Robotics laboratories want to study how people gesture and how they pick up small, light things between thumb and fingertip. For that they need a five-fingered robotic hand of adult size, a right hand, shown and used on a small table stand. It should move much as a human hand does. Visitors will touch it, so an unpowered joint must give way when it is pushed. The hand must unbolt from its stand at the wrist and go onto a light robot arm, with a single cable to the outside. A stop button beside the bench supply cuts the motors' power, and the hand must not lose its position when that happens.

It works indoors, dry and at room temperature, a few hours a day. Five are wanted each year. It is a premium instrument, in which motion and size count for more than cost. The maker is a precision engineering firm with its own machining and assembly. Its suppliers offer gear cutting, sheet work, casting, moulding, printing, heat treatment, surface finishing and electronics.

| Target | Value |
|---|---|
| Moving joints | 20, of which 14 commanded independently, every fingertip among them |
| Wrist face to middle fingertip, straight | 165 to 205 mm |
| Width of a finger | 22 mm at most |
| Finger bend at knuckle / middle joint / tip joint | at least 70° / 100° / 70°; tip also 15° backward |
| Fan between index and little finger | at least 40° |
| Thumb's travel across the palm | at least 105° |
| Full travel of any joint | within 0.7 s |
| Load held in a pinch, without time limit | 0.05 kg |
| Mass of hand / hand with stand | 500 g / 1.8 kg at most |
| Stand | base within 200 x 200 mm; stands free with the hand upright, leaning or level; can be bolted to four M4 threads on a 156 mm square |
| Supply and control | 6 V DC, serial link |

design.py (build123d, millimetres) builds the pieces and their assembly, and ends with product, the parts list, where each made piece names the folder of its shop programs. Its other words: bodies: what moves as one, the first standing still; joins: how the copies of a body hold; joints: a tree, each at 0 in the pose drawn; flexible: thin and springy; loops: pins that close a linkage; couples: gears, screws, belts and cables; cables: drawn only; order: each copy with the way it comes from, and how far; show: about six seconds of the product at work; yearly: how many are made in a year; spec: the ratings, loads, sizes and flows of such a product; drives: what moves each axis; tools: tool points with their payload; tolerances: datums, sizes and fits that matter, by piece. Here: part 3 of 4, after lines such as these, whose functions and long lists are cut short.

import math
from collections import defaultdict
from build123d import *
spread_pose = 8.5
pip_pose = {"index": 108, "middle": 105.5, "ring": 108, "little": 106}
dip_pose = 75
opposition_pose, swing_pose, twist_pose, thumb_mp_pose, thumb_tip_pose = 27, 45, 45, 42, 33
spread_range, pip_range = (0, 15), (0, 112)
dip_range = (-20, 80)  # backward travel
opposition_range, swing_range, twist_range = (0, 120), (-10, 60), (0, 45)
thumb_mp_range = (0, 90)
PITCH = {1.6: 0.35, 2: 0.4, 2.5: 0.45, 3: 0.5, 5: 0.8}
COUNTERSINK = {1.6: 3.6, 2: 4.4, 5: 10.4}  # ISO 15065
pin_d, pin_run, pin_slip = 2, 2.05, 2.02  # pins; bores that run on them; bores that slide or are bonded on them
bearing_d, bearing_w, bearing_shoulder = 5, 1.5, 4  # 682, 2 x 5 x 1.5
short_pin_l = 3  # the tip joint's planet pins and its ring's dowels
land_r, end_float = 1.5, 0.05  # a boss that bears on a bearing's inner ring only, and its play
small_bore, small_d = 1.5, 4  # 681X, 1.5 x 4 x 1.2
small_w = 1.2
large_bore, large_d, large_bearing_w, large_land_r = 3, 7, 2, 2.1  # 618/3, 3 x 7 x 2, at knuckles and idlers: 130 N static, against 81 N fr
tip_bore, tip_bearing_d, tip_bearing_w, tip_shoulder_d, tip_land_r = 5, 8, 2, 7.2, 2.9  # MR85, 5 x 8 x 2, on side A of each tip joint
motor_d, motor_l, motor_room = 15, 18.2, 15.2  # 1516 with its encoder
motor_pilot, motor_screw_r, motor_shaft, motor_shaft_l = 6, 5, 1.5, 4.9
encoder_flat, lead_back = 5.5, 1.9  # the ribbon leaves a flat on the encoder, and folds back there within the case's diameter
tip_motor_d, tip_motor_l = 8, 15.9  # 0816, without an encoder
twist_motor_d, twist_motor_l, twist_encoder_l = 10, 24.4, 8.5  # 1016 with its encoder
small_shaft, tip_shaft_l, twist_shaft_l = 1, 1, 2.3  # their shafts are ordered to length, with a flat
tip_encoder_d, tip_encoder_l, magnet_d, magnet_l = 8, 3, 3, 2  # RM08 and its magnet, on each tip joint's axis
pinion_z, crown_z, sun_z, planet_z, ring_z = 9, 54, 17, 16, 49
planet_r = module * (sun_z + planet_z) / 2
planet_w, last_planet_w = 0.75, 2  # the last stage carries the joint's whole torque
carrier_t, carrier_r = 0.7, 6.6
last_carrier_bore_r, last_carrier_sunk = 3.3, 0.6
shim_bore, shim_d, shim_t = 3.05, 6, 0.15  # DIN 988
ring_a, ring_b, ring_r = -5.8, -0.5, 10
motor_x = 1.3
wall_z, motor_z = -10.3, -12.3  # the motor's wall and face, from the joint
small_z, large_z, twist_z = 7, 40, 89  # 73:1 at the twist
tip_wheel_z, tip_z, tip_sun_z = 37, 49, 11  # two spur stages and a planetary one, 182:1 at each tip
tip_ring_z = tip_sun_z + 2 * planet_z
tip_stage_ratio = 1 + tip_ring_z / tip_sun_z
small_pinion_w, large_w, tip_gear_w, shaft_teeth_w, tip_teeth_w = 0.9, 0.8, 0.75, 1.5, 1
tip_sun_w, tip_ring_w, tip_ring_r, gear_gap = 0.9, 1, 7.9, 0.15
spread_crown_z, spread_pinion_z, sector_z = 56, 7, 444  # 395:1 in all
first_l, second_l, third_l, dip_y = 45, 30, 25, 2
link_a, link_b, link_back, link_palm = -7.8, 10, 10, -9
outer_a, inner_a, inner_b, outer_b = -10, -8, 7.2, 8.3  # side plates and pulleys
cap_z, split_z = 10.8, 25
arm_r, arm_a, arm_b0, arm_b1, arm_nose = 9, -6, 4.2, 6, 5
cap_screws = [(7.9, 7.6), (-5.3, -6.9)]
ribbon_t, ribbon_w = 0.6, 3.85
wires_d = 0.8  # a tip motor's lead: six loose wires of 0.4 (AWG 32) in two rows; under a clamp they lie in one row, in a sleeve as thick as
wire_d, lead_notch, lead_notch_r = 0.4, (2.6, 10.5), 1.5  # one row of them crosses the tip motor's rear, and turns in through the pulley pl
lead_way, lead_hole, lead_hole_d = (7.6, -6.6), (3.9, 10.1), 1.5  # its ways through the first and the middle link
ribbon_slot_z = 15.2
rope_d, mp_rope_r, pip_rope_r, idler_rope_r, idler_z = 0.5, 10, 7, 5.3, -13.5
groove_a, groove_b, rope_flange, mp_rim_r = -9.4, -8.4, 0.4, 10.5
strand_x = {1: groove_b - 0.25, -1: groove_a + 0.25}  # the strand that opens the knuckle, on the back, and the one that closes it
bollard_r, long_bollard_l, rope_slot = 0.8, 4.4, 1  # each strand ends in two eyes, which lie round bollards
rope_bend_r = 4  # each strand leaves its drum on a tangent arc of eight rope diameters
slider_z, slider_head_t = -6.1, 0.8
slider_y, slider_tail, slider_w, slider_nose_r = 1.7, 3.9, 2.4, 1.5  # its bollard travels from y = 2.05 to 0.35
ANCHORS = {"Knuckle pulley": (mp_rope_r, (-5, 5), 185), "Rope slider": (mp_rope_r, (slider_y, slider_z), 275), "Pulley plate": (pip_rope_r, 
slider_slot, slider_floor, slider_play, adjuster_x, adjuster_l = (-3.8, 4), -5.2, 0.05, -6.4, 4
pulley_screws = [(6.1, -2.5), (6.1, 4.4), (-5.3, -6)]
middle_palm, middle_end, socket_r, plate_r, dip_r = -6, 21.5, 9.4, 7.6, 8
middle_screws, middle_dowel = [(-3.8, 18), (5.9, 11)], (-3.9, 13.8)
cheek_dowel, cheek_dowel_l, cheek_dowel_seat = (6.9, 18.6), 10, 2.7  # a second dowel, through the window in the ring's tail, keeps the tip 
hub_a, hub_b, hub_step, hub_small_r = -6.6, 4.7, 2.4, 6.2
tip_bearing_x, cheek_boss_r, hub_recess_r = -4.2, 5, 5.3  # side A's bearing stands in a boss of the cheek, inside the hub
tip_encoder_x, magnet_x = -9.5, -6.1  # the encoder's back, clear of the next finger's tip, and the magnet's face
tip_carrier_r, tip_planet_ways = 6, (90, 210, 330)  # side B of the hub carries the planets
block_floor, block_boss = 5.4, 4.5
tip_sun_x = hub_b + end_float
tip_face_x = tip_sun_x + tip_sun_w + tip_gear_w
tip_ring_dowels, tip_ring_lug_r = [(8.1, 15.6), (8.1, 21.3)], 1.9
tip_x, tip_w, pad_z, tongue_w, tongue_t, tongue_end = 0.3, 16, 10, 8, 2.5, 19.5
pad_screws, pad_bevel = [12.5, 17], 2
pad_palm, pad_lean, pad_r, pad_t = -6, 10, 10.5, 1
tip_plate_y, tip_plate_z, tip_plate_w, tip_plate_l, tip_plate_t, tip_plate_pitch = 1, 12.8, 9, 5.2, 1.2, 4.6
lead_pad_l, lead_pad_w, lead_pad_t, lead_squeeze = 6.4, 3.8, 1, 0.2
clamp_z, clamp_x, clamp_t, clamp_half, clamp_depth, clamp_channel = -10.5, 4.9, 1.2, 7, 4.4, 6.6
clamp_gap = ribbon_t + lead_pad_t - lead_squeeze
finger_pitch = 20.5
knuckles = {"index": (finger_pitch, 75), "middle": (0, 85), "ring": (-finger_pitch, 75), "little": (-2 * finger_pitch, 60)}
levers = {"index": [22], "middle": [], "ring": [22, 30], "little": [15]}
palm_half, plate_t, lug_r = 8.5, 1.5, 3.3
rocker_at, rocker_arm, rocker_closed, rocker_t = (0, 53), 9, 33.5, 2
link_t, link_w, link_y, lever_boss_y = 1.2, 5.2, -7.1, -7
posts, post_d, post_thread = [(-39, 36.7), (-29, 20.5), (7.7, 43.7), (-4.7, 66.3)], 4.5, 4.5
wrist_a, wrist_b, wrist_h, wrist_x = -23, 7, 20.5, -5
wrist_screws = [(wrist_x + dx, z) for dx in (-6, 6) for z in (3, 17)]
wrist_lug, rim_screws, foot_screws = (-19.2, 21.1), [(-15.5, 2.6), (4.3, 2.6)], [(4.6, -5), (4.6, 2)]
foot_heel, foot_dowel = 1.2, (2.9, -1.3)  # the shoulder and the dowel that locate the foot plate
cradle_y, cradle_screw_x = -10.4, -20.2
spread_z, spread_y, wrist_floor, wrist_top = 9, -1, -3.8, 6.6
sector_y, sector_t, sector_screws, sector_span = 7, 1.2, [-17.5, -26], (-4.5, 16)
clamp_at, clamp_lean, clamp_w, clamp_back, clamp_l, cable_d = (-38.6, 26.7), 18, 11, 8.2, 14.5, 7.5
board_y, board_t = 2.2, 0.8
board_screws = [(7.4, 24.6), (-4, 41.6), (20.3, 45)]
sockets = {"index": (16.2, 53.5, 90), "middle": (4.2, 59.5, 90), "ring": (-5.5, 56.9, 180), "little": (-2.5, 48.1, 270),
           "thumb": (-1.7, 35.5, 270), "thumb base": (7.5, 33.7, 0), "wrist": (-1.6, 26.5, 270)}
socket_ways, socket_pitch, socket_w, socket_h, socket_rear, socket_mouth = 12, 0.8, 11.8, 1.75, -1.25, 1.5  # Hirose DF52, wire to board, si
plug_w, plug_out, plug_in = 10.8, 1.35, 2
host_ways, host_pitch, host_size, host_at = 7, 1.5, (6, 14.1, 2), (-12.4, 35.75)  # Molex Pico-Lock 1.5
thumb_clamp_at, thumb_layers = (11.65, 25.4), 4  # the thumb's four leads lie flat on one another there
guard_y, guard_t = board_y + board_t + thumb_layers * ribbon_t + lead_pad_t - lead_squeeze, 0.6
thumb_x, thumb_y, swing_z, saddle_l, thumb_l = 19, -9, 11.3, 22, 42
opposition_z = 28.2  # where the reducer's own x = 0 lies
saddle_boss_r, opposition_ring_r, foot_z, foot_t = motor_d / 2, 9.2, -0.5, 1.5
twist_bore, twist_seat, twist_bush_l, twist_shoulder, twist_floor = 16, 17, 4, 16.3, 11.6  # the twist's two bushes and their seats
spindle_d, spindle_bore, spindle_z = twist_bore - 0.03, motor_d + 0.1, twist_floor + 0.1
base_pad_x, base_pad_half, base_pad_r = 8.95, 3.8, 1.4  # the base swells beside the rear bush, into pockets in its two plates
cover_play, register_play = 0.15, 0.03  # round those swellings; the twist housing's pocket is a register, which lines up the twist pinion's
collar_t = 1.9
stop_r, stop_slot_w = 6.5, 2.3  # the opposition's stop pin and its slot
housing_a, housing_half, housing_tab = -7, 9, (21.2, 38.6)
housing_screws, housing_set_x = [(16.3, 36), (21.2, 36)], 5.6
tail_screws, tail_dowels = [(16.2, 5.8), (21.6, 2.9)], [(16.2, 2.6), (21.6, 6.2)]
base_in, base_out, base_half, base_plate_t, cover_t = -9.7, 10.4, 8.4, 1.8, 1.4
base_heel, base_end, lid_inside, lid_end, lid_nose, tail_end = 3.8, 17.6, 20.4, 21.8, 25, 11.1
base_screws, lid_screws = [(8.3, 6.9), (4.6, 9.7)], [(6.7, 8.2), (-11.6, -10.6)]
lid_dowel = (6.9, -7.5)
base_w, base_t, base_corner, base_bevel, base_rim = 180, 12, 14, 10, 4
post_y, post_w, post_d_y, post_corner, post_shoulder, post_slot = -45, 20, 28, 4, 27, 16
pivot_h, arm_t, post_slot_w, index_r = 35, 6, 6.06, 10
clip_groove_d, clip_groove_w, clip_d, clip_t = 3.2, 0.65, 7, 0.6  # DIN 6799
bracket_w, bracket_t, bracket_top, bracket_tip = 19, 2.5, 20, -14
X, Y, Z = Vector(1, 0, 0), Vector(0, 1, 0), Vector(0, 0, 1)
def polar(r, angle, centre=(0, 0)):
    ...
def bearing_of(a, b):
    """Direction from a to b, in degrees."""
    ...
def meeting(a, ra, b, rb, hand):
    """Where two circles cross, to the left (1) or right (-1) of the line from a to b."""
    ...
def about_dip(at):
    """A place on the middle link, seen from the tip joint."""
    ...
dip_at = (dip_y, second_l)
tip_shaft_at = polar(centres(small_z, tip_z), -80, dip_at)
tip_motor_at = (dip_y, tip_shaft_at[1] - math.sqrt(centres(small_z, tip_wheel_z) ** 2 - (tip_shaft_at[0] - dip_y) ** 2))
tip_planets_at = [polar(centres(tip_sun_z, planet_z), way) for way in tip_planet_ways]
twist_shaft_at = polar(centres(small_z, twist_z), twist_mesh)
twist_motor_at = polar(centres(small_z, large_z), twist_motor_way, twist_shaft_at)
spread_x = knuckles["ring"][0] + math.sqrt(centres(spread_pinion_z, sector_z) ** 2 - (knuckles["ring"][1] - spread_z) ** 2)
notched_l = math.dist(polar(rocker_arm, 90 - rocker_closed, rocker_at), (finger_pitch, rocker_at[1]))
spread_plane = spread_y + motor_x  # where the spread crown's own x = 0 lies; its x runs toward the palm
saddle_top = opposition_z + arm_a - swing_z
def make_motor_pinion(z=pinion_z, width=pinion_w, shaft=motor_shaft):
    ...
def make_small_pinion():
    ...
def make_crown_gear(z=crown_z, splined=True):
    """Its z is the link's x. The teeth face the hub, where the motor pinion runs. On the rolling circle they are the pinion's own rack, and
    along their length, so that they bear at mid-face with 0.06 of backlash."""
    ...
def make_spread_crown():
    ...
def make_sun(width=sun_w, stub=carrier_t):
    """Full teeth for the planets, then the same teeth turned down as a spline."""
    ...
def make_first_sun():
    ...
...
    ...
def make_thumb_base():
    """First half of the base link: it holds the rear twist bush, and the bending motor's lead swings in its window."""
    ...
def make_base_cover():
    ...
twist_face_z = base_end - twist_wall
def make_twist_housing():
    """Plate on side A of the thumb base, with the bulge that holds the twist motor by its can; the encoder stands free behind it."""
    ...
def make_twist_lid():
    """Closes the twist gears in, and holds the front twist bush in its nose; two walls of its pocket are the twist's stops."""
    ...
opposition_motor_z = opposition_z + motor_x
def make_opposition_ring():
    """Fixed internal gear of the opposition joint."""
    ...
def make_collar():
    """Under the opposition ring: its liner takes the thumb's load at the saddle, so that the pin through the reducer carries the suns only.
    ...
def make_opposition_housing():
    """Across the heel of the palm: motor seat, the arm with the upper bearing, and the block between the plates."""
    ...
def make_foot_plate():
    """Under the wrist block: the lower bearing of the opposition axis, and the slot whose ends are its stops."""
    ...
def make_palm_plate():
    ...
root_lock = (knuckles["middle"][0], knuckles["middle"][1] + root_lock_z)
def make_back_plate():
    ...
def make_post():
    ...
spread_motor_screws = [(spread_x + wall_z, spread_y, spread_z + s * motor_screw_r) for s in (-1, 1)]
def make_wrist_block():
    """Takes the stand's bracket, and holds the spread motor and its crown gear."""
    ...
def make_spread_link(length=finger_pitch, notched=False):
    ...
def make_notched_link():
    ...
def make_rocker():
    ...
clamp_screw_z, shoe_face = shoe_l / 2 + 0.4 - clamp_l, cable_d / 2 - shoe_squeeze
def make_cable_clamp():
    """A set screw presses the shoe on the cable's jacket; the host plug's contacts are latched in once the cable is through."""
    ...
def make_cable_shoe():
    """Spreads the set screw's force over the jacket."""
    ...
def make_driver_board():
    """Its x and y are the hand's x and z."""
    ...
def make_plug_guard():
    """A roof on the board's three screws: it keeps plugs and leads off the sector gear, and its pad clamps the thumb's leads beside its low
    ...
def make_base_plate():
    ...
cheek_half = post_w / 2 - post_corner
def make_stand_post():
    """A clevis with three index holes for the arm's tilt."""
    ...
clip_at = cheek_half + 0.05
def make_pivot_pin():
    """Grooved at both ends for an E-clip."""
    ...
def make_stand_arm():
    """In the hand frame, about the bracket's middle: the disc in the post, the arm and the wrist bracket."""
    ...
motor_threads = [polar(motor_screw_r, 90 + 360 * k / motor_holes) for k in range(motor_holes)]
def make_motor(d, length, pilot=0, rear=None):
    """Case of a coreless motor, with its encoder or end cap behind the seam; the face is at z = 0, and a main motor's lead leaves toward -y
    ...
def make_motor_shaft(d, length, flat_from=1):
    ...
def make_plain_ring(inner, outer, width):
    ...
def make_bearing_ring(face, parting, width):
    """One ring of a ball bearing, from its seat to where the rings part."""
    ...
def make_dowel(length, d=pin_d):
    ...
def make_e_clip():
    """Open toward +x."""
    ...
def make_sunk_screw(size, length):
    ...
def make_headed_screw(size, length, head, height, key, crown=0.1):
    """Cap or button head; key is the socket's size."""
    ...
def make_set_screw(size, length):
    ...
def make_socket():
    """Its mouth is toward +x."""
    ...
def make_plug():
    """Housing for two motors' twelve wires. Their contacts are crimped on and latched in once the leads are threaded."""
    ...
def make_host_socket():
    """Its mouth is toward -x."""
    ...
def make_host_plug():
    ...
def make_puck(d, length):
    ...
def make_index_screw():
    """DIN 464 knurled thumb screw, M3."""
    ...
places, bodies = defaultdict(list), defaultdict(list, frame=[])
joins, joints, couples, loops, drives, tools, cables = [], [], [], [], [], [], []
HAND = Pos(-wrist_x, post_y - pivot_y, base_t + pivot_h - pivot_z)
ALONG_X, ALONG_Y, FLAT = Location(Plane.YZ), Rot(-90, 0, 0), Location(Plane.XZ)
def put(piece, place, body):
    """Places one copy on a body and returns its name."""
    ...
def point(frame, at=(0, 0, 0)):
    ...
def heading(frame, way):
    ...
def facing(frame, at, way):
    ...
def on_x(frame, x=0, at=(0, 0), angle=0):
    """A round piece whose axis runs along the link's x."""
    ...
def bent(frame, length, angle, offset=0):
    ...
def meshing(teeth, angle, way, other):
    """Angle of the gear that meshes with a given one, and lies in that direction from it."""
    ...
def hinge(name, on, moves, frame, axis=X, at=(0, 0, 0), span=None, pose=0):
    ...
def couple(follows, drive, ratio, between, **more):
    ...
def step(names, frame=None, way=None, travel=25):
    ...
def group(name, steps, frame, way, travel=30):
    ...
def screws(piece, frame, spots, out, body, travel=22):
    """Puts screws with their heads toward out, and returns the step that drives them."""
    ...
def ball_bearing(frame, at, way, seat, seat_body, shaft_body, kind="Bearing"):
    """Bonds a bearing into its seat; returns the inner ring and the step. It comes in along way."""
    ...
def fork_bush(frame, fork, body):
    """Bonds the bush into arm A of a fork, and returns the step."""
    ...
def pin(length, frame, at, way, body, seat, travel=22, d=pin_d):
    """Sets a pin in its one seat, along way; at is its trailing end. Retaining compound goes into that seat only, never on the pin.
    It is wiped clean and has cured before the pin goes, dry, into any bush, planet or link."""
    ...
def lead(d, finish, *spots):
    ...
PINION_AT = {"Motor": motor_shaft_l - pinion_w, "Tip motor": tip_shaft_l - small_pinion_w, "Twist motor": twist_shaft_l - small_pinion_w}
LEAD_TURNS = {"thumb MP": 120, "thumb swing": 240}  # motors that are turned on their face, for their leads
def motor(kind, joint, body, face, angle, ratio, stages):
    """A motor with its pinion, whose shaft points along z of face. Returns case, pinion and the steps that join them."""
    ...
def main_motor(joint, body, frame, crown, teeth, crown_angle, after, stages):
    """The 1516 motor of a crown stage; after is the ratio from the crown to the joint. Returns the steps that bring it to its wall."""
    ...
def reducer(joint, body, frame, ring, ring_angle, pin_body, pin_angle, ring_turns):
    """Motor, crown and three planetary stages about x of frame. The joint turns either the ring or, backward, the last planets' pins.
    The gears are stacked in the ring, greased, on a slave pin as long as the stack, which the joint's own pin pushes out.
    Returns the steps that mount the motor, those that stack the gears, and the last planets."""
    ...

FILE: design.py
def fork_drive(joint, body, frame, fork, out_body, ring, angle, roped=False):
    """The steps that fill a fork with its bearings, motor and reducer. Where a rope pulls on side A, that bearing is a bush."""
    seated = [fork_bush(frame, fork, body) if roped else ball_bearing(frame, (link_a, 0, 0), X, fork, body, out_body)[1],
              ball_bearing(frame, (arm_b1, 0, 0), -X, fork, body, out_body)[1]]
    mounted, stack, last_planets = reducer(joint, body, frame, ring, angle, body, 0, True)
    carrier = put("Last carrier", on_x(frame, link_a + last_carrier_sunk - carrier_t), body)
    return [step(fork), *seated, *mounted, *group(f"{joint} gears", [*stack, step(last_planets, frame, -X, 4)], frame, Z, 45), step(carrier, frame, -X, 6)]


def spur_drive(kind, joint, body, wheel, teeth, angle, plane, shaft_at, motor_at, shaft_z, flip, face_z):
    """Two spur stages from a small motor to wheel, which turns with the twist or with a tip's sun. plane has z along the axes, and the wheel's axis through its origin."""
    idle, tip = f"{joint} pinion", kind == "Tip motor"
    shaft, large, first_z, teeth_w = ("Tip pinion", "Tip wheel", tip_wheel_z, tip_teeth_w) if tip else ("Pinion shaft", "Large gear", large_z, shaft_teeth_w)
    driven, after, stages = (f"{joint} sun", tip_stage_ratio, 3) if tip else (joint, 1, 2)
    shaft_angle = meshing(teeth, angle, bearing_of((0, 0), shaft_at), small_z)
    place = plane * Pos(*shaft_at, shaft_z) * Rot(0, 0, shaft_angle) * Rot(180 * flip, 0, 0)
    shaft, large = put(shaft, place, idle), put(large, place * Pos(0, 0, teeth_w), idle)
    joins.append([large, shaft, "press"])
    hinge(idle, body, idle, plane, Z, (*shaft_at, shaft_z))
    couple(idle, driven, -teeth / small_z, [shaft, wheel])
    ratio = after * teeth * first_z / small_z**2
    case, pinion, steps = motor(kind, joint, body, plane * Pos(*motor_at, face_z), meshing(first_z, shaft_angle, bearing_of(shaft_at, motor_at), small_z), ratio, stages)
    couple(f"{joint} rotor", idle, -first_z / small_z, [pinion, large])
    return case, group(f"{joint} motor", steps, plane, -Z, 20), group(idle, [step(shaft), step(large, place, Z, 5)], plane, Z, 8)


def tip_stage(joint, middle, distal, m, d, core, angle):
    """The planetary stage of a tip joint: the ring is fixed, and the distal link is the carrier. Returns the tip gear, its angle and the steps."""
    plane, sun_body, planet_rate, planets = on_x(m, 0, dip_at), f"{joint} sun", -tip_ring_z / planet_z, []
    ring = put("Tip ring", plane * Pos(0, 0, block_boss), middle)
    joins.append([ring, core, "glue"])
    for letter, way, at in zip("abc", tip_planet_ways, tip_planets_at):
        name = f"{joint} planet {letter}"
        planets.append(put("Planet", on_x(d, hub_b, at, way + planet_rate * (angle + way)), name))
        hinge(name, distal, name, d, at=(hub_b + planet_w / 2, *at))
        couple(name, joint, planet_rate, [planets[-1], ring], planet=True)
    sun_angle = tip_stage_ratio * (angle + way) + 180 / tip_sun_z
    sun, wheel = (put(piece, plane * Pos(0, 0, x) * Rot(0, 0, sun_angle), sun_body) for piece, x in (("Tip sun", tip_sun_x), ("Tip gear", tip_sun_x + tip_sun_w)))
    joins.append([wheel, sun, "press"])
    hinge(sun_body, middle, sun_body, plane, Z, (0, 0, tip_sun_x + tip_sun_w))
    couple(sun_body, name, tip_stage_ratio / planet_rate, [sun, planets[-1]], planet=True)
    return wheel, sun_angle, [step(ring, m, X, 6), step(planets, m, X, 6), *group(sun_body, [step(sun), step(wheel, m, X, 4)], m, X, 6)]


def digit(name, joint, tip_joint, body, frame, fork, angle, span, tip_angle):
    """Everything from a gear frame out to the tip. frame lies on the driven joint. Returns the steps and the middle link's frame."""
    middle, distal = f"{name} middle link", f"{name} distal link"
    m = bent(frame, 0, angle)
    d = bent(m, second_l, tip_angle, dip_y)
    hinge(joint, body, middle, frame, span=span, pose=angle)
    hinge(tip_joint, middle, distal, d, span=dip_range, pose=tip_angle)
    ring, core, cheek, plate_a, plate_b = (put(piece, m, middle) for piece in ("Ring gear", "Middle block", "Cheek", "Pulley plate", "Side plate"))
    steps = fork_drive(joint, body, frame, fork, middle, ring, angle, name in knuckles)
    link, cap = put("Distal link", d, distal), put("Tip cap", d, distal)
    encoder, magnet = put("Tip encoder", on_x(m, tip_encoder_x, dip_at), middle), put("Encoder magnet", on_x(d, magnet_x), distal)
    inner, seated = ball_bearing(m, (tip_bearing_x, *dip_at), -X, cheek, middle, distal, "Tip bearing")
    joins.extend([[encoder, cheek, "glue"], [magnet, link, "glue"], [inner, link, "glue"]])
    pad, cover = put("Tip pad", d, distal), put("Tip plate", on_x(d, cap_a, (tip_plate_y, tip_plate_z)), distal)
    joins.append([pad, cap, "glue"])
    padded = [step(cap), step(pad, d, (Z - Y).normalized(), 10), step(cover, d, -X, 4), screws("Sunk screw M1.6x4", d, [(cap_a, *at) for at in tip_plate_screws], -X, distal)]
    tip = [step(link), *(pin(short_pin_l, d, (hub_b + planet_w + end_float, *at), -X, distal, link)[1] for at in tip_planets_at),
           ball_bearing(d, (hub_b, 0, 0), -X, link, distal, middle)[1], step(magnet, d, -X, 4),
           *group(f"{name} cap", padded, d, Z, 15), screws("Sunk screw M1.6x8", d, [(tip_x, dip_r, z) for z in pad_screws], Y, distal)]
    wheel, wheel_angle, stage_in = tip_stage(tip_joint, middle, distal, m, d, core, tip_angle)
    case, motor_in, gears_in = spur_drive("Tip motor", tip_joint, middle, wheel, tip_z, wheel_angle, on_x(m, 0, dip_at), about_dip(tip_shaft_at), about_dip(tip_motor_at),
                                          tip_face_x + gear_gap - tip_teeth_w, 0, tip_face_x)
    joins.append([case, core, "glue"])
    dowelled = [step(core), *(pin(short_pin_l, m, (block_boss + tip_ring_w, *at), -X, middle, core)[1] for at in tip_ring_dowels), pin(18, m, (outer_a + 0.2, *middle_dowel), X, middle, core)[1],
                pin(cheek_dowel_l, m, (ring_b + cheek_dowel_seat - cheek_dowel_l, *cheek_dowel), X, middle, core)[1], *motor_in]
    sensing = [step(cheek), seated, step(encoder, m, -X, 4)]
    tip_axle = [step(plate_b), pin(5, d, (hub_b - bearing_w, 0, 0), X, middle, plate_b)[1]]
    axle = [step(plate_a), pin(18, m, (outer_b - 0.1, 0, 0), -X, middle, plate_a)[1]]
    steps += [*group(f"{name} block", dowelled, m, X), *group(f"{name} tip", tip, d, Z, 45), *group(f"{name} cheek", sensing, m, -X), *group(f"{name} axle", axle, m, -X),
              screws("Sunk screw M1.6x12", m, [(outer_a, *at) for at in middle_screws], -X, middle), *stage_in, *gears_in,
              step(put("Thrust washer", on_x(m), middle), m, X, 6), *group(f"{name} cover", tip_axle, m, X, 8), screws("Sunk screw M1.6x5", m, [(outer_b, *at) for at in middle_screws], X, middle)]
    tools.append({"on": pad, "at": point(d, (tip_x, pad_palm + 1.2, 17)), "payload_kg": 0.05})  # a pinched load
    return steps, m


def rope(name, root_body, r, p, m):
    """Two strands, from the bollards of the slider and of the knuckle pulley, round that pulley, over the idler, crossing, to the drum on the pulley plate.
    Each is a 0.5 mm cord of Dyneema SK78 that breaks at 430 N: laid endless to length like a bowstring, twisted, waxed and pre-stretched,
    so that its two eyes have no knot or crimp."""
    first, middle, idler = f"{name} first link", f"{name} middle link", first_l + idler_z
    lean = math.degrees(math.asin((mp_rope_r - idler_rope_r) / idler))
    cross = math.degrees(math.acos((idler_rope_r + pip_rope_r) / -idler_z))
    for (anchor, s), wrap in zip(PULLEY_WAYS, ([5], range(60, -101, -40))):
        def on(body, frame, radius, centre, angles, sense):
            return [(body, frame, (strand_x[s], *polar(radius, a, centre)), (0, *polar(1, a + 90 * sense))) for a in angles]
        (start, out, onto), (end, into, off) = rope_bend(anchor, s), rope_bend("Pulley plate", s)
        eye_r, hook = bollard_r + rope_d / 2, polar(long_bollard_l / 2 - bollard_r, into - s * 90, ANCHORS["Pulley plate"][1])
        lead(rope_d, "#77787a plastic",
             *on(root_body, r, eye_r, ANCHORS[anchor][1], [out - s * 90, out - s * 170], -s),
             *on(root_body, r, rope_bend_r, start, [out + s * 20, (out + onto) / 2, onto], s),
             *on(root_body, r, mp_rope_r, (0, 0), wrap, s),
             *on(first, p, mp_rope_r, (0, 0), [-45, -20, lean] if s > 0 else [180 - lean], s),
             *on(first, p, idler_rope_r, (0, idler), [90 - s * a for a in (90 - lean, 55, cross)], s),
             *on(first, p, pip_rope_r, (0, first_l), [270 - s * cross, *([220] if s > 0 else [325, 0, 30])], -s),
             *on(middle, m, rope_bend_r, end, [off, into + s * 10], -s),
             *on(middle, m, eye_r, hook, [into - s * 180, into - s * 90], s))


RED, AMBER = "#7a2e2a plastic", "#8a5a1e plastic"
washer_gap = (arm_b1 + inner_b - washer_t) / 2


def socket_frame(name):
    """On the board, with x out of the socket's mouth."""
    x, z, way = sockets[name]
    u, v = polar(1, way)
    return HAND * Location(Plane(origin=(x, board_y + board_t, z), x_dir=(u, 0, v), z_dir=Y))


def to_plug(name, half):
    """The end of a lead, in one half (1 or -1) of its plug."""
    return "frame", socket_frame(name), (socket_mouth + plug_out, half * socket_ways * socket_pitch / 4, socket_h / 2), -X


def along(*spots):
    return [("frame", HAND, at, way) for at, way in spots]


def finger_leads(name, root_body, r, p, f, m):
    """The bending motor's ribbon, which loops in the slot of the motor cap, and the tip motor's wires: through the crossing of the knuckle's axes, side by side under the clamp, to the board."""
    first, middle = f"{name} first link", f"{name} middle link"
    to_little = lambda d: [((-33.5 + d, 2.5, 44 + d / 2), (1, 0.5, 0)), ((-25.5, 4.2 + d, 46), X), ((-18, 4.8 + d, 44.6), X)]
    onward = {"index": ([((15.8, 3.4, 60.2), (-0.6, 0.6, -1))], [((20, 3.2, 59.8), (-0.3, 0.8, -1))]),
              "middle": ([((0.4, 2.8, 66.8), (0.4, 0.6, -1))], [((4.6, 2.8, 66.8), (0.6, 0.6, -1))]),
              "ring": ([((-14.5, 2.8, 58.5), (0.6, 0.4, -1))], [((-13.6, 2.8, 60.4), (1, 0.5, -0.4))]),
              "little": ([*to_little(0), ((-8.5, 4, 44), X)], [*to_little(0.8), ((-4.5, 5.4, 44.6), X), ((-1, 4.4, 44), (1, -0.5, 0))])}[name]
    halves = (-1, 1) if name in ("ring", "little") else (1, -1)
    from_tip = [*tip_lead(middle, m, pip_pose[name]), (first, f, (washer_gap, *polar(loop_r(pip_pose[name]), -35)), (0, *polar(1, -125))), (first, f, (*lead_way, wall_z - 0.4), -Z), (first, p, (*lead_way, 15.4), -Z),
                (first, p, (6.2, -5.2, cap_floor + 0.8), (-1, 1, 0)), (first, p, (2.6, -0.2, cap_floor + 0.6), (-1, 1.4, -0.3))]
    root_z = first_l + motor_z - motor_l + lead_back
    ribbon = lambda x: [(first, p, (motor_x + x, -encoder_flat, root_z), -Y), (first, p, (motor_x + x, 0.2 - motor_d / 2, root_z), -Y), (first, p, (motor_x + x, link_palm + 0.5, ribbon_slot_z), -Z),
                        (first, p, (motor_x + x, 0.2 - motor_d / 2, ribbon_slot_z - 1.2), Y), (first, p, (motor_x + x, -2, ribbon_slot_z - 1.4), Y)]
    for k in range(1, 6):
        lead(ribbon_t, RED, *ribbon(0.65 * (k - 2.5)))
    leads = ((ribbon_t, RED, (ribbon_w - clamp_channel) / 2, ribbon(0.65 * -2.5)), (wires_d, AMBER, ribbon_w / 2, from_tip))
    for (d, finish, x, start), way, half in zip(leads, onward, halves):
        lead(d, finish, *start, (first, p, (x, 2, 9), -Z), (first, p, (x, 2.4, 4.8), -Z),
             (root_body, r, (x, d / 2, -3.5), -Z), (root_body, r, (x, d / 2, clamp_z - 2.3), -Z), *along(*way), to_plug(name, half))


def loop_r(angle):
    """The tip motor's wires lie round the joint's pin in a slack loop, which draws in as the joint bends."""
    return 6.8 - 4.3 * angle / pip_range[1]


def tip_lead(middle, m, angle):
    """The tip encoder's four wires join the motor's two on its rear, and all run across the middle link, clear of the gears, into the loop under the thrust washer.
    The wires are threaded before their contacts are crimped on, and bedded in silicone at the mouths on both sides of the loop."""
    rear, turn_in = tip_face_x - tip_motor_l - wire_d / 2, (middle, m, (inner_a - 0.6, lead_hole[0] - wire_d, lead_hole[1]), X)
    over_edge = (middle, m, (rear, lead_notch[0], tip_motor_at[1] - tip_motor_d / 2 + wire_d), -Z)
    lead(wire_d, AMBER, (middle, m, (tip_encoder_x + wire_d, dip_y, second_l - tip_encoder_d / 2), -Z), (middle, m, (rear, dip_y, tip_motor_at[1] + tip_motor_d / 2), -Z), over_edge, turn_in)
    lead(wire_d, AMBER, (middle, m, (rear, *polar(tip_motor_d / 4, 180, tip_motor_at)), -Z), over_edge, turn_in)
    return [turn_in, (middle, m, (ring_a + 0.2, *lead_hole), X), (middle, m, (block_floor - 0.5, *lead_hole), X),
            (middle, m, (washer_gap, lead_hole[0], lead_hole[1] - 1.8), -Z), (middle, m, (washer_gap, *polar(loop_r(angle), 0)), -Z)]


def thumb_leads(s, b, t, f, m):
    """The tip and bending motors' leads join in a sleeve that loops behind the thumb base; the twist and swing motors' leads follow it into the palm.
    All hang in a bight in the heel, which pays out as the thumb opposes; past the sleeve's end they lie flat on one another, between the board and the plug guard's pad."""
    first, base, saddle = "thumb first link", "thumb base", "thumb saddle"
    x, z = thumb_clamp_at
    layer = lambda k: board_y + board_t + (k + 0.5) * ribbon_t
    heel = lambda x, y: [(saddle, s, (link_a - 1.6 + y / 4, 3 + x, -16), -Z), *(("frame", HAND, (u, 5.4 + 1.6 * y, z), way) for u, z, way in ((18, 2.6, -X), (8.8, 11.5, Z)))]
    clamped = lambda k: along(*(((x, layer(k), z + end * lead_pad_l / 2), Z) for end in (-1, 1)))
    sleeve_end = ("frame", HAND, (x - 0.6, layer(2.5), 18.5), (0.2, 0, 1))
    mp_way, swing_way = (LEAD_TURNS[joint] - 90 for joint in ("thumb MP", "thumb swing"))
    lead(wires_d, AMBER, *tip_lead("thumb middle link", m, thumb_mp_pose), (first, f, (washer_gap, 5.6, -3), -Z), (first, f, (7.4, 10.4, -8.4), (0, 1, -0.7)))
    lead(ribbon_t, RED, (first, t, (*polar(encoder_flat, mp_way), thumb_l + motor_z - motor_l + lead_back), (*polar(1, mp_way), 0)), (base, b, (2.7, 11.4, 12.9), Y),
         (base, b, (0, 12.6, 18), (-0.5, 0.3, 1)), (base, b, (-6, 16, 26), (-1, 0.5, 0.5)))
    lead(2.4, "#4a1c1a plastic", (first, f, (7.4, 10.4, -8.4), (0, 1, -0.7)), (base, b, (-7.6, 18.6, 21.9), (-0.3, 0.7, -1)), (base, b, (-10.2, 22.7, 12.3), -Z),
         (base, b, (-10.6, 18.3, 1.2), (0, -0.8, -1)), (base, b, (-11.8, 9.7, -4.4), (0, -1, -0.4)), *heel(0, 0), sleeve_end)
    lead(ribbon_t, AMBER, sleeve_end, *clamped(2), *along(((8.6, 5.2, 31), -X), ((3.4, 4.6, 30.6), -X)), to_plug("thumb", 1))
    lead(ribbon_t, RED, sleeve_end, *clamped(3), *along(((8.6, 5.8, 30.4), -X), ((-1, 4.6, 29.8), -X)), to_plug("thumb", -1))
    lead(ribbon_t, RED, (base, b, (*twist_motor_at, twist_face_z - twist_motor_l), -Z), (base, b, (-14.2, -7.4, -11.2), (0.7, -0.6, -0.6)), *heel(-4, -1.2), *clamped(1),
         *along(((12.9, layer(1.5), 33.5), Z)), to_plug("thumb base", -1))
    lead(ribbon_t, RED, (saddle, s, (*polar(encoder_flat, swing_way, (motor_x, 0)), motor_z - motor_l + lead_back), (*polar(1, swing_way), -1)),
         (saddle, s, (*polar(encoder_flat + 1, swing_way, (motor_x, 0)), motor_z - motor_l), -Z), *along(((9.2, 0.6, 5), (-0.2, 1, 0.6)), ((7.8, 2.4, 12), Z)), *clamped(0), to_plug("thumb base", 1))


def palm_leads(clamp):
    """The opposition and spread motors' leads, and the main cable with its seven cores."""
    rear = lead_back + motor_z - motor_l
    lead(ribbon_t, RED, *along(((thumb_x + rear, thumb_y + encoder_flat, opposition_motor_z), Y), ((-13, -1, 28.5), -X), ((-17.6, 2, 27), Y), ((-13, 5, 25), (1, 0, -0.6)), ((-7.5, 4.2, 22), X)), to_plug("wrist", -1))
    lead(ribbon_t, RED, *along(((spread_x + rear, spread_y, spread_z + encoder_flat), Z), ((-31.5, 2.5, 17.3), (1, 1, 0)), ((-27, 4.5, 17.3), (1, 0, 0.3)), ((-24.4, 4.5, 23), (0.3, 0, 1)), ((-17, 4.8, 25.2), X),
                               ((-9, 5.6, 22.4), (1, 0, -0.3)), ((-2.5, 5, 21.5), X)), to_plug("wrist", 1))
    for k, colour in enumerate(("#a02820", "#a02820", "#161616", "#161616", "#b89a30", "#c8c4b8", "#2c5a34")):
        across, way = (0.55 * (3 - k), 1.2 * (k % 2 - 0.5)), host_at[1] + host_pitch * (k - 3)
        lead(1, f"{colour} plastic", ("frame", clamp, (*across, -3), Z), ("frame", clamp, (*across, 2.8), Z),
             *along(((-29, 2.5, (way + host_at[1]) / 2), (1, 0.3, 0.1)), ((host_at[0] - host_size[0] / 2 - 2, board_y + board_t + 1.05, way), X)))
    lead(cable_d, "#b4b0a4 rubber", ("frame", clamp, (0, 0, -3), -Z), ("frame", clamp, (0, 0, -clamp_l - 1), -Z),
         *(("frame", Pos(), at, way) for at, way in (((-36, 19.5, 63), (0.35, -0.4, -1)), ((-27.7, 10, 49.3), (0.7, -0.85, -0.9)), ((-12.6, -8, 36.9), (1, -0.9, -0.55)), ((9.5, -24, 28.4), (1, -1, -0.45)),
                                                      ((25.4, -50, 19.5), (0.35, -1, -0.22)), ((33, -88, 15.2), (0.12, -1, -0.15)), ((38, -150, cable_d / 2), (0.05, -1, 0)))))


def finger(name, spread):
    """One finger on its root. Returns the root, its frame, the steps that build it, and those that clamp its leads."""
    x, z = knuckles[name]
    root_body, first, idle = f"{name} root" if levers[name] else "frame", f"{name} first link", f"{name} idler"
    angle = pip_pose[name]
    ratio = pip_rope_r / mp_rope_r
    r = HAND * Pos(x, 0, z) * Rot(0, -spread, 0)
    p = bent(r, 0, ratio * angle)
    f = p * Pos(0, 0, first_l)
    hinge(f"{name} MP", root_body, first, r, span=[ratio * v for v in pip_range], pose=ratio * angle)
    root, pulley, slider = put(f"{name.title()} root", r, root_body), put("Knuckle pulley", on_x(r), root_body), put("Rope slider", on_x(r, 0, (slider_y, slider_z)), root_body)
    cap, fork = put("Motor cap", p, first), put("Gear frame", f, first)
    steps, m = digit(name, f"{name} PIP", f"{name} DIP", first, f, fork, angle, pip_range, dip_pose)
    couples.append({"follows": f"{name} MP", "drive": f"{name} PIP", "ratio": ratio, "cable": True})
    idler = put("Idler", on_x(f, 0, (0, idler_z)), idle)
    hinge(idle, first, idle, f, at=(groove_a, 0, idler_z))
    inner, seated = ball_bearing(f, (outer_a, 0, idler_z), X, idler, idle, first, "Large bearing")
    joins.append([inner, fork, "glue"])
    steps += [*group(idle, [step(idler), seated], f, -X, 5), step(cap, p, -Z), screws("Cap screw M1.6x16", p, [(*at, cap_z + cap_head) for at in cap_screws], -Z, first)]
    seated_a, seated_b = (ball_bearing(r, (x, 0, 0), -X, seat, root_body, first, "Large bearing")[1] for x, seat in ((inner_a, pulley), (link_b, root)))
    clamp, pad = (put(piece, r * Pos(0, y, clamp_z) * ALONG_Y, root_body) for piece, y in (("Lead clamp", 0), ("Lead pad", clamp_gap - lead_pad_t)))
    joins.append([pad, clamp, "glue"])
    wheel = [step(pulley), seated_a]
    knuckle = [seated_b, step(slider, r, -X, 5), *group(f"{name} pulley", wheel, r, -X, 5), screws("Sunk screw M1.6x5", r, [(outer_a, *at) for at in pulley_screws], -X, root_body, 8),
               *(screws("Knuckle stud", p, [(s * link_b, 0, 0)], s * X, first, 7) for s in (-1, 1)),
               screws("Set screw M2x4", r, [(adjuster_x, slider_y + slider_nose_r + adjuster_l, slider_z)], Y, root_body, 8)]
    clamping = [*group(f"{name} clamp", [step(clamp), step(pad, r, -Y, 3)], r, Y, 12), screws("Sunk screw M1.6x5", r, [(s * clamp_x, clamp_gap + clamp_t, clamp_z) for s in (-1, 1)], Y, root_body)]
    rope(name, root_body, r, p, m)
    finger_leads(name, root_body, r, p, f, m)
    return root, r, [step(root), *group(f"{name} links", steps, p, Z, 30), *knuckle], clamping


def linkage(angle):
    """The six pins of the spread linkage, as (x, z), with the ring finger spread by angle."""
    near, far = (polar(length, 270 + angle, knuckles["ring"]) for length in levers["ring"])
    lower = meeting(rocker_at, rocker_arm, near, notched_l, 1)
    upper = (2 * rocker_at[0] - lower[0], 2 * rocker_at[1] - lower[1])
    return near, far, lower, upper, meeting(knuckles["index"], levers["index"][0], upper, notched_l, 1), meeting(knuckles["little"], levers["little"][0], far, finger_pitch, -1)


def spreads(angle):
    """How far each finger is turned toward the little finger's side."""
    *_, index, little = linkage(angle)
    return {"index": bearing_of(knuckles["index"], index) + 90, "middle": 0, "ring": angle, "little": bearing_of(knuckles["little"], little) + 90}


def flat(at, y, angle=0):
    """A flat piece in the palm, from y toward the palm plate."""
    return HAND * Pos(at[0], y, at[1]) * FLAT * Rot(0, 0, angle)


def on_plate(spots, s):
    return [(x, s * (palm_half + plate_t), z) for x, z in spots]


def stand():
    """The index screw goes through one of three holes and draws the arm against the cheek; the post can be turned when its screw is slack."""
    post = Pos(0, post_y, base_t)
    arm = HAND * Pos(wrist_x, 0, 0)
    pivot = put("Pivot pin", on_x(post, 0, (0, pivot_h)), "frame")
    clips = [put("E-clip", on_x(post, x, (0, pivot_h), 90), "frame") for x in (clip_at, -clip_at - clip_t)]
    joins.extend([clip, pivot, "snap"] for clip in clips)
    return [step(put("Base plate", Pos(), "frame")), step(put("Stand post", post, "frame"), post, Z), screws("Sunk screw M5x20", post, [(0, 0, -base_t)], -Z, "frame"),
            step(put("Stand arm", arm, "frame"), post, Z, 40), step(pivot, post, X), step(clips, post, -Z, 4),
            screws("Index screw", post, [(-cheek_half, 0, pivot_h + index_r)], -X, "frame")]

def thumb():
    """Returns the steps that build the thumb on its housing."""
    housing = put("Opposition housing", HAND, "frame")
    o = HAND * Location(Plane(origin=(thumb_x, thumb_y, opposition_z), x_dir=Z, z_dir=X))
    s = HAND * Pos(thumb_x, thumb_y, swing_z) * Rot(0, 0, -opposition_pose) * Location(Plane(origin=(saddle_l, motor_x, 0), x_dir=-Y, z_dir=X))
    bend = 90 - swing_pose
    b = bent(s, 0, bend)
    t = b * Rot(0, 0, twist_pose)
    f = t * Pos(-motor_x, 0, thumb_l)
    hinge("thumb opposition", "frame", "thumb saddle", o, -X, span=opposition_range, pose=opposition_pose)
    hinge("thumb swing", "thumb saddle", "thumb base", s, span=[90 - v for v in swing_range[::-1]], pose=bend)
    hinge("thumb twist", "thumb base", "thumb first link", b, Z, (0, 0, base_end), twist_range, twist_pose)

    fork = put("Thumb frame", f, "thumb first link")
    outer, m = digit("thumb", "thumb MP", "thumb IP", "thumb first link", f, fork, thumb_mp_pose, thumb_mp_range, thumb_tip_pose)
    lead_turn = LEAD_TURNS["thumb MP"] - 90
    spindle = put("Twist spindle", t * Pos(0, 0, spindle_z) * Rot(0, 0, lead_turn), "thumb first link")
    sector = put("Twist gear", t * Pos(0, 0, lid_inside - 0.1 - twist_gear_w), "thumb first link")
    joins.extend([[spindle, fork, "glue"], [sector, spindle, "glue"]])
    core, cover, bulge, lid, ring = (put(piece, b, "thumb base") for piece in ("Thumb base", "Base cover", "Twist housing", "Twist lid", "Swing ring"))
    case, motor_in, gears_in = spur_drive("Twist motor", "thumb twist", "thumb base", sector, twist_z, twist_pose, b, twist_shaft_at, twist_motor_at, lid_inside - 0.2, 1, twist_face_z)
    joins.append([case, bulge, "glue"])
    # Each bush's notch lies on the side that a pinch leaves unloaded
    notch = lead_turn + twist_range[1] / 2
    rear, front = (put("Twist bush", b * Pos(0, 0, z) * Rot(0, 0, way), "thumb base") for z, way in ((twist_floor, notch), (lid_nose + 0.1 - twist_bush_l, -notch)))
    joins.extend([[rear, core, "glue"], [front, lid, "glue"]])
    # The motor's ribbon is threaded through spindle, lid and gear first, and lies folded on the encoder's flat while they slide on
    outer += [step(spindle, b, -Z, 20), *group("twist lid", [step(lid), step(front, b, Z, 6)], b, -Z, 20), step(sector, b, -Z, 15)]

    saddle = put("Saddle", s, "thumb saddle")
    swing = fork_drive("thumb swing", "thumb saddle", s, saddle, "thumb base", ring, bend)
    axis = (motor_x, -saddle_l)
    swing[1:1] = [*(pin(5, s, (u, -saddle_top - 2.2, v), Y, "thumb saddle", saddle)[1] for u, v in (polar(planet_r, 120 * k + 90, axis) for k in range(3))),
                  pin(14, s, (motor_x, -saddle_top + 2.3 - 14, -saddle_l), Y, "thumb saddle", saddle)[1],
                  *(pin(4, s, (motor_x, swing_z - foot_z, z - saddle_l), -Y, "thumb saddle", saddle, d=d)[1] for z, d in ((0, large_bore), (stop_r, pin_d)))]
    # The two long screws are drawn tight last, when the lid has brought the faces of base and housing level
    swing += [*group("thumb core", [step(core), step(rear, b, Z, 8), pin(3, b, (*lid_dowel, base_end + 1.5), -Z, "thumb base", core)[1]], b, Z),
              *group("twist housing", [step(bulge), pin(20, b, (base_half + cover_t, 0, 0), -X, "thumb base", bulge)[1], *motor_in], b, -X), step(cover, b, X, 6),
              screws("Sunk screw M1.6x20", b, [(base_half + cover_t, *at) for at in base_screws], X, "thumb base"), *gears_in, *group("thumb links", outer, b, Z, 20),
              *(screws(f"Sunk screw M1.6x{length}", b, [(*at, z)], Z, "thumb base", length) for at, z, length in zip(lid_screws, (lid_nose, lid_end), (10, 8)))]

    under = opposition_z + ring_a
    ring, collar = (put(piece, HAND * Pos(thumb_x, thumb_y, z), "frame") for piece, z in (("Opposition ring", opposition_z), ("Collar", under - collar_t)))
    liner = put("Liner", facing(HAND, (thumb_x, thumb_y, under), -Z), "frame")
    joins.append([liner, collar, "press"])
    mounted, stack, last_planets = reducer("thumb opposition", "frame", o, ring, 90, "thumb saddle", 90 - opposition_pose, False)
    thumb_leads(s, b, t, f, m)
    # The housing lies upside down for this; the collar's liner then keeps the last planets in
    return [step(housing), ball_bearing(o, (arm_b0, 0, 0), X, housing, "frame", "thumb saddle")[1], *mounted,
            screws("Set screw M1.6x2", HAND, [(housing_set_x, thumb_y - motor_d / 2 - 2, opposition_motor_z)], -Y, "frame"),
            *group("opposition gears", stack, HAND, X, 30), *(pin(10, HAND, (*at, under - collar_t), Z, "frame", housing)[1] for at in tail_dowels), step(last_planets, HAND, -Z, 4),
            *group("collar", [step(collar), step(liner, HAND, -Z, 4)], HAND, -Z, 5), screws("Sunk screw M1.6x12", HAND, [(*at, under - collar_t) for at in tail_screws], -Z, "frame"),
            *group("thumb", swing, HAND, -Z, 20)]


def hand():
    """Returns the steps that build the hand on its palm plate."""
    turn, opened = spreads(spread_pose), spreads(spread_range[1])
    plate, back, wrist = (put(piece, HAND, "frame") for piece in ("Palm plate", "Back plate", "Wrist block"))
    roots, frames, built, clamping = {}, {}, {}, {}
    for name in knuckles:
        roots[name], frames[name], built[name], clamping[name] = finger(name, turn[name])
    for name in ("ring", "little", "index"):
        sense = -1 if name == "index" else 1
        hinge(f"{name} spread", "frame", f"{name} root", frames[name], -sense * Y, span=(0, sense * opened[name]), pose=sense * turn[name])

    # Spread linkage
    near, far, lower, upper, index, little = linkage(spread_pose)
    rocker = put("Rocker", flat(rocker_at, lever_boss_y + rocker_t, bearing_of(lower, upper)), "rocker")
    hinge("rocker", "frame", "rocker", HAND, Y, (rocker_at[0], lever_boss_y, rocker_at[1]))
    spread_links = []
    for piece, body, a, on, b, closes in (("Notched link", "ring link", near, "ring root", lower, "rocker"),
                                          ("Notched link", "index link", upper, "rocker", index, "index root"),
                                          ("Spread link", "little link", far, "ring root", little, "little root")):
        spread_links.append(put(piece, flat(a, link_y, bearing_of(a, b)), body))
        hinge(body, on, body, HAND, Y, (a[0], link_y - link_t / 2, a[1]))
        loops.append({"between": [body, closes], "at": point(HAND, (b[0], link_y - link_t / 2, b[1])), "axis": heading(HAND, Y)})
    rocker_axle, axle_in = pin(20, HAND, (rocker_at[0], palm_half + plate_t, rocker_at[1]), -Y, "rocker", rocker)
    rocker_steps = [step(rocker), axle_in, *(pin(3, HAND, (x, link_y - link_t + 3, z), -Y, "rocker", rocker)[1] for x, z in (lower, upper))]

    # Spread drive
    sector = put("Sector gear", frames["ring"] * Pos(0, sector_y + sector_t, 0) * FLAT, "ring root")
    drive = HAND * Location(Plane(origin=(spread_x, spread_plane, spread_z), x_dir=-Y, z_dir=X))
    angle = meshing(sector_z, spread_pose, bearing_of(knuckles["ring"], (spread_x, spread_z)), spread_pinion_z)
    pinion = put("Spread pinion", HAND * Pos(spread_x, 0, spread_z) * ALONG_Y * Rot(0, 0, -angle), "ring spread crown")
    crown = put("Spread crown", on_x(drive, angle=270), "ring spread crown")
    hinge("ring spread crown", "frame", "ring spread crown", drive)
    couple("ring spread crown", "ring spread", -sector_z / spread_pinion_z, [pinion, sector])
    low_ring, seated = ball_bearing(HAND, (spread_x, wrist_floor, spread_z), -Y, wrist, "frame", "ring spread crown")
    _, top_seated = ball_bearing(HAND, (spread_x, palm_half, spread_z), Y, back, "frame", "ring spread crown", "Small bearing")
    joins.extend([[crown, pinion, "press"], [low_ring, pinion, "glue"]])
    # The motor's two face screws go in before the crown, and a key reaches them past it; the set screw is only run up to the case, to steady it
    wrist_steps = [step(wrist), seated, screws("Cap screw M1.6x4", HAND, spread_motor_screws, X, "frame", 30), *group("spread crown", [step(pinion), step(crown, HAND, -Y, 10)], HAND, Y, 20),
                   *main_motor("ring spread", "frame", drive, crown, spread_crown_z, 270, sector_z / spread_pinion_z, 2),
                   screws("Set screw M1.6x2", HAND, [(cradle_screw_x, spread_y - motor_d / 2 - 2, spread_z)], -Y, "frame")]

    # Pivots in both plates. The back plate's five bearings slide on their pins, so that it lifts off for the board and the leads
    palm_side, back_side = [step(plate)], [step(back), top_seated]
    for body, (x, z) in (*((f"{name} root", knuckles[name]) for name in ("index", "ring", "little")), ("rocker", rocker_at)):
        for s, seat, steps in ((-1, plate, palm_side), (1, back, back_side)):
            inner, seated = ball_bearing(HAND, (x, s * (palm_half + plate_t), z), -s * Y, seat, "frame", body)
            steps.append(seated)
            if body == "rocker" and seat == plate:
                joins.append([inner, rocker_axle, "glue"])
    # The spread pivots slide in dry while the roots' windows are empty, and compound is wicked in at their inner ends; only then are the leads threaded and clamped
    pivots = [pin(5, frames[name], (0, y, 0), -Y, f"{name} root", roots[name])[1] for name in knuckles if levers[name] for y in (5 - palm_half - plate_t, palm_half + plate_t)]
    link_pins = [pin(8, frames[name], (0, link_y - link_t + 8, -length), -Y, f"{name} root", roots[name])[1] for name in knuckles for length in levers[name]]

    thumb_steps = thumb()
    foot = put("Foot plate", HAND, "frame")
    _, seated = ball_bearing(HAND, (thumb_x, thumb_y, foot_z), Z, foot, "frame", "thumb saddle", "Large bearing")
    wrist_steps.append(pin(3, HAND, (*foot_dowel, foot_z), Z, "frame", wrist)[1])
    clamp = HAND * Pos(clamp_at[0], 0, clamp_at[1]) * Rot(0, clamp_lean, 0)
    palm_leads(clamp)
    spacers = [put("Post", HAND * Pos(x, -palm_half, z) * ALONG_Y, "frame") for x, z in posts]
    board = put("Driver board", flat((0, 0), board_y + board_t), "frame")
    soldered, plugs = ([put(piece, socket_frame(name), "frame") for name in sockets] for piece in ("Socket", "Plug"))
    guard = put("Plug guard", HAND, "frame")
    pad = put("Lead pad", HAND * Pos(thumb_clamp_at[0], guard_y - lead_pad_t, thumb_clamp_at[1]) * ALONG_Y * Rot(0, 0, 90), "frame")
    joins.append([pad, guard, "glue"])
    host = HAND * Pos(host_at[0], board_y + board_t, host_at[1]) * ALONG_Y
    soldered.append(put("Host socket", host, "frame"))
    host_plug = put("Host plug", host, "frame")
    joins.extend([one, board, "solder"] for one in soldered)
    joins.extend([plug, one, "press"] for plug, one in zip([*plugs, host_plug], soldered))

    def plate_screws(spots, s):
        return screws("Sunk screw M2x5", HAND, on_plate(spots, s), s * Y, "frame")

    middle_root, *middle = built["middle"]
    steps = [*palm_side, step(middle_root["put"], HAND, Y), plate_screws([knuckles["middle"]], -1), step(spacers, HAND, Y), plate_screws(posts, -1), *middle,
             step(spread_links, HAND, Y), *group("rocker", rocker_steps, HAND, Y),
             *(one for name in ("ring", "little", "index") for one in group(f"{name} finger", built[name], frames[name], Z, 70)), *pivots, *link_pins,
             *(one for name in knuckles for one in clamping[name]),
             *group("opposition", thumb_steps, HAND, -Z, 90), *group("wrist", wrist_steps, HAND, -Z, 40), step(put("Cable clamp", clamp, "frame"), HAND, Y),
             step(put("Cable shoe", clamp * Pos(0, 0, clamp_screw_z), "frame"), clamp, -Z, 12), screws("Set screw M3x4", clamp, [(0, clamp_back, clamp_screw_z)], Y, "frame"),
             plate_screws([wrist_lug, housing_tab], -1), screws("Bright screw M2x5", HAND, on_plate([clamp_at], -1), -Y, "frame"),
             *group("foot", [step(foot), seated], HAND, -Z, 5), screws("Sunk screw M2x5", HAND, [(x, y, foot_z) for x, y in foot_screws], -Z, "frame"),
             *group("board", [step(board), step(soldered, HAND, Y, 5)], HAND, Y), step(host_plug, HAND, -X, 8),
             *({"put": [plug], "path": [heading(socket_frame(name), way) for way in (X * (plug_in + 0.2), Z * 15)]} for plug, name in zip(plugs, sockets)),
             *group("guard", [step(guard), step(pad, HAND, -Y, 5)], HAND, Y), screws("Sunk screw M1.6x8", HAND, [(x, guard_y + guard_t, z) for x, z in board_screws], Y, "frame"),
             step(sector, HAND, Y), screws("Sunk screw M1.6x5", frames["ring"], [(0, sector_y + sector_t, z) for z in sector_screws], Y, "ring root"),
             *group("back", back_side, HAND, Y), plate_screws([knuckles["middle"], root_lock, *posts, clamp_at, *rim_screws, *housing_screws], 1)]
    return steps


stand_steps = stand()
hand_steps = hand()
order = [*stand_steps, *group("hand", hand_steps, HAND, Y, 120),
         screws("Button screw M2.5x6", HAND, [(x, -palm_half - bracket_t, z) for x, z in wrist_screws], -Y, "frame", 8)]


def copies(name, part):
    return [place * part for place in places[name]]


if __name__ == "__main__":
    assembly = Compound(children=[
        *copies("Base plate", make_base_plate()),  # Base plate
        *copies("Stand post", make_stand_post()),  # Stand post
        *copies("Stand arm", make_stand_arm()),  # Stand arm
        *copies("Pivot pin", make_pivot_pin()),  # Pivot pin
        *copies("Palm plate", make_palm_plate()),  # Palm plate
        *copies("Back plate", make_back_plate()),  # Back plate
        *copies("Post", make_post()),  # Post
        *copies("Wrist block", make_wrist_block()),  # Wrist block
        *copies("Foot plate", make_foot_plate()),  # Foot plate
        *copies("Cable clamp", make_cable_clamp()),  # Cable clamp
        *copies("Cable shoe", make_cable_shoe()),  # Cable shoe
        *copies("Driver board", make_driver_board()),  # Driver board
        *copies("Plug guard", make_plug_guard()),  # Plug guard
        *copies("Spread crown", make_spread_crown()),  # Spread crown
        *copies("Spread pinion", make_spread_pinion()),  # Spread pinion
        *copies("Sector gear", make_sector_gear()),  # Sector gear
        *copies("Rocker", make_rocker()),  # Rocker
        *copies("Spread link", make_spread_link()),  # Spread link
        *copies("Notched link", make_notched_link()),  # Notched link
        *copies("Index root", make_index_root()),  # Index root
        *copies("Middle root", make_middle_root()),  # Middle root
        *copies("Ring root", make_ring_root()),  # Ring root
        *copies("Little root", make_little_root()),  # Little root
        *copies("Lead clamp", make_lead_clamp()),  # Lead clamp
        *copies("Knuckle pulley", make_knuckle_pulley()),  # Knuckle pulley
        *copies("Rope slider", make_rope_slider()),  # Rope slider
        *copies("Knuckle stud", make_knuckle_stud()),  # Knuckle stud
        *copies("Lead pad", make_lead_pad()),  # Lead pad
        *copies("Motor cap", make_motor_cap()),  # Motor cap
        *copies("Gear frame", make_gear_frame()),  # Gear frame
        *copies("Fork bush", make_fork_bush()),  # Fork bush
        *copies("Idler", make_idler()),  # Idler
        *copies("Motor pinion", make_motor_pinion()),  # Motor pinion
        *copies("Crown gear", make_crown_gear()),  # Crown gear
        *copies("First sun", make_first_sun()),  # First sun
        *copies("Sun", make_sun()),  # Sun
        *copies("Last sun", make_last_sun()),  # Last sun
        *copies("First sun bush", make_first_sun_bush()),  # First sun bush
        *copies("Sun bush", make_sun_bush()),  # Sun bush
        *copies("Last sun bush", make_last_sun_bush()),  # Last sun bush
        *copies("Planet", make_planet()),  # Planet
        *copies("Last planet", make_last_planet()),  # Last planet
        *copies("Carrier", make_carrier()),  # Carrier
        *copies("Last carrier", make_last_carrier()),  # Last carrier
        *copies("Ring gear", make_ring_gear()),  # Ring gear
        *copies("Middle block", make_middle_block()),  # Middle block
        *copies("Cheek", make_cheek()),  # Cheek
        *copies("Pulley plate", make_pulley_plate()),  # Pulley plate
        *copies("Side plate", make_side_plate()),  # Side plate
        *copies("Thrust washer", make_thrust_washer()),  # Thrust washer
        *copies("Small pinion", make_small_pinion()),  # Small pinion
        *copies("Large gear", make_large_gear()),  # Large gear
        *copies("Pinion shaft", make_pinion_shaft()),  # Pinion shaft
        *copies("Tip wheel", make_tip_wheel()),  # Tip wheel
        *copies("Tip pinion", make_tip_pinion()),  # Tip pinion
        *copies("Tip gear", make_tip_gear()),  # Tip gear
        *copies("Tip sun", make_tip_sun()),  # Tip sun
        *copies("Tip ring", make_tip_ring()),  # Tip ring
        *copies("Distal link", make_distal_link()),  # Distal link
        *copies("Tip cap", make_tip_cap()),  # Tip cap
        *copies("Tip pad", make_tip_pad()),  # Tip pad
        *copies("Tip plate", make_tip_plate()),  # Tip plate
        *copies("Opposition housing", make_opposition_housing()),  # Opposition housing
        *copies("Opposition ring", make_opposition_ring()),  # Opposition ring
        *copies("Collar", make_collar()),  # Collar
        *copies("Liner", make_liner()),  # Liner
        *copies("Saddle", make_saddle()),  # Saddle
        *copies("Swing ring", make_swing_ring()),  # Swing ring
        *copies("Thumb base", make_thumb_base()),  # Thumb base
        *copies("Base cover", make_base_cover()),  # Base cover
        *copies("Twist housing", make_twist_housing()),  # Twist housing
        *copies("Twist lid", make_twist_lid()),  # Twist lid
        *copies("Twist gear", make_twist_gear()),  # Twist gear
        *copies("Twist spindle", make_twist_spindle()),  # Twist spindle
        *copies("Twist bush", make_twist_bush()),  # Twist bush
        *copies("Thumb frame", make_thumb_frame()),  # Thumb frame
        *copies("Motor", make_motor(motor_d, motor_l, motor_pilot)),  # Motor
        *copies("Motor shaft", make_motor_shaft(motor_shaft, motor_shaft_l)),  # Motor shaft
        *copies("Tip motor", make_motor(tip_motor_d, tip_motor_l)),  # Tip motor
        *copies("Tip motor shaft", make_motor_shaft(small_shaft, tip_shaft_l, PINION_AT["Tip motor"])),  # Tip motor shaft
        *copies("Tip encoder", make_puck(tip_encoder_d, tip_encoder_l)),  # Tip encoder
        *copies("Encoder magnet", make_puck(magnet_d, magnet_l)),  # Encoder magnet
        *copies("Twist motor", make_motor(twist_motor_d, twist_motor_l, rear=twist_encoder_l)),  # Twist motor
        *copies("Twist motor shaft", make_motor_shaft(small_shaft, twist_shaft_l, PINION_AT["Twist motor"])),  # Twist motor shaft
        *copies("Bearing outer ring", make_bearing_ring(bearing_d, 3.1, bearing_w)),  # Bearing outer ring
        *copies("Bearing inner ring", make_bearing_ring(pin_d, 3, bearing_w)),  # Bearing inner ring
        *copies("Small bearing outer ring", make_bearing_ring(small_d, 2.3, small_w)),  # Small bearing outer ring
        *copies("Small bearing inner ring", make_bearing_ring(small_bore, 2.2, small_w)),  # Small bearing inner ring
        *copies("Large bearing outer ring", make_bearing_ring(large_d, 4.5, large_bearing_w)),  # Large bearing outer ring
        *copies("Large bearing inner ring", make_bearing_ring(large_bore, 4.4, large_bearing_w)),  # Large bearing inner ring
        *copies("Tip bearing outer ring", make_bearing_ring(tip_bearing_d, 6.1, tip_bearing_w)),  # Tip bearing outer ring
        *copies("Tip bearing inner ring", make_bearing_ring(tip_bore, 6, tip_bearing_w)),  # Tip bearing inner ring
        *copies("Pin 2x3", make_dowel(3)),  # Pin 2x3
        *copies("Pin 2x4", make_dowel(4)),  # Pin 2x4
        *copies("Pin 2x5", make_dowel(5)),  # Pin 2x5
        *copies("Pin 2x8", make_dowel(8)),  # Pin 2x8
        *copies("Pin 2x10", make_dowel(10)),  # Pin 2x10
        *copies("Pin 2x14", make_dowel(14)),  # Pin 2x14
        *copies("Pin 2x18", make_dowel(18)),  # Pin 2x18
        *copies("Pin 2x20", make_dowel(20)),  # Pin 2x20
        *copies("Pin 3x4", make_dowel(4, large_bore)),  # Pin 3x4
        *copies("Sunk screw M1.6x4", make_sunk_screw(1.6, 4)),  # Sunk screw M1.6x4
        *copies("Sunk screw M1.6x5", make_sunk_screw(1.6, 5)),  # Sunk screw M1.6x5
        *copies("Sunk screw M1.6x8", make_sunk_screw(1.6, 8)),  # Sunk screw M1.6x8
        *copies("Sunk screw M1.6x10", make_sunk_screw(1.6, 10)),  # Sunk screw M1.6x10
        *copies("Sunk screw M1.6x12", make_sunk_screw(1.6, 12)),  # Sunk screw M1.6x12
        *copies("Sunk screw M1.6x20", make_sunk_screw(1.6, 20)),  # Sunk screw M1.6x20
        *copies("Sunk screw M2x5", make_sunk_screw(2, 5)),  # Sunk screw M2x5
        *copies("Bright screw M2x5", make_sunk_screw(2, 5)),  # Bright screw M2x5
        *copies("Sunk screw M5x20", make_sunk_screw(5, 20)),  # Sunk screw M5x20
        *copies("Cap screw M1.6x4", make_headed_screw(1.6, 4, 3, 1.6, key=1.5)),  # Cap screw M1.6x4
        *copies("Cap screw M1.6x16", make_headed_screw(1.6, 16, 3, 1.6, key=1.5)),  # Cap screw M1.6x16
        *copies("Button screw M2.5x6", make_headed_screw(2.5, 6, 4.7, 1.4, key=1.5, crown=1)),  # Button screw M2.5x6
        *copies("E-clip", make_e_clip()),  # E-clip
        *copies("Shim", make_plain_ring(shim_bore, shim_d, shim_t)),  # Shim
        *copies("Set screw M3x4", make_set_screw(3, 4)),  # Set screw M3x4
        *copies("Set screw M2x4", make_set_screw(2, adjuster_l)),  # Set screw M2x4
        *copies("Set screw M1.6x2", make_set_screw(1.6, 2)),  # Set screw M1.6x2
        *copies("Socket", make_socket()),  # Socket
        *copies("Plug", make_plug()),  # Plug
        *copies("Host socket", make_host_socket()),  # Host socket
        *copies("Host plug", make_host_plug()),  # Host plug
        *copies("Index screw", make_index_screw()),  # Index screw
    ])


def made(material, finish, *names, **more):
    return {name: {"folder": name.lower().replace(" ", "_"), "material": material, "finish": finish, **more} for name in names}


def unit(bought, finish, grams, **more):
    return {"bought": bought, "finish": finish, "material": "steel", "grams": grams, **more}

def male_thread(size, start, end):
    return [{"male": True, "d": size, "pitch": PITCH[size], "from": [0, 0, -start], "to": [0, 0, -end]}]


def sunk_screw(size, length, finish="blackened steel", name="Sunk screw"):
    grams = round(0.0062 * size**2 * (length + size / 2), 2)
    return {f"{name} M{size}x{length}": unit(f"ISO 7046 countersunk screw M{size}x{length}", finish, grams, threads=male_thread(size, (COUNTERSINK[size] - size) / 2, length))}


def register(half):
    """Both flanks of the thumb base's register, or of its pocket."""
    return {"features": [{"at": [-(base_half + base_pad_x) / 2, s * half, (tail_end + base_end) / 2], "place": register_play / 2} for s in (-1, 1)]}


def fingers_at(pip, dip, *names):
    return {joint: angle for name in names or knuckles for joint, angle in ((f"{name} PIP", pip - pip_pose[name]), (f"{name} DIP", dip - dip_pose))}


def thumb_at(opposition, swing, twist, mp, tip):
    return {"thumb opposition": opposition - opposition_pose, "thumb swing": swing_pose - swing, "thumb twist": twist - twist_pose, "thumb MP": mp - thumb_mp_pose, "thumb IP": tip - thumb_tip_pose}


MAIN_MOTOR = "coreless DC motor 1516, 6 V 0.52 W, with magnetic encoder"
TIP_MOTOR = "coreless DC motor Faulhaber 0816 SR, 6 V 0.4 W"
TWIST_MOTOR = "coreless DC motor Faulhaber 1016 SR, 6 V 0.7 W, with magnetic encoder HEM3"
BEARING, SMALL_BEARING = "miniature ball bearing 682, 2 x 5 x 1.5", "miniature ball bearing 681X, 1.5 x 4 x 1.2"
LARGE_BEARING, TIP_BEARING = "miniature ball bearing 618/3, open, 3 x 7 x 2", "miniature ball bearing MR85, open, 5 x 8 x 2"
face_threads = [{"male": False, "d": 1.6, "pitch": PITCH[1.6], "from": [round(x, 4), round(y, 4), 0], "to": [round(x, 4), round(y, 4), -2.6]} for x, y in motor_threads]
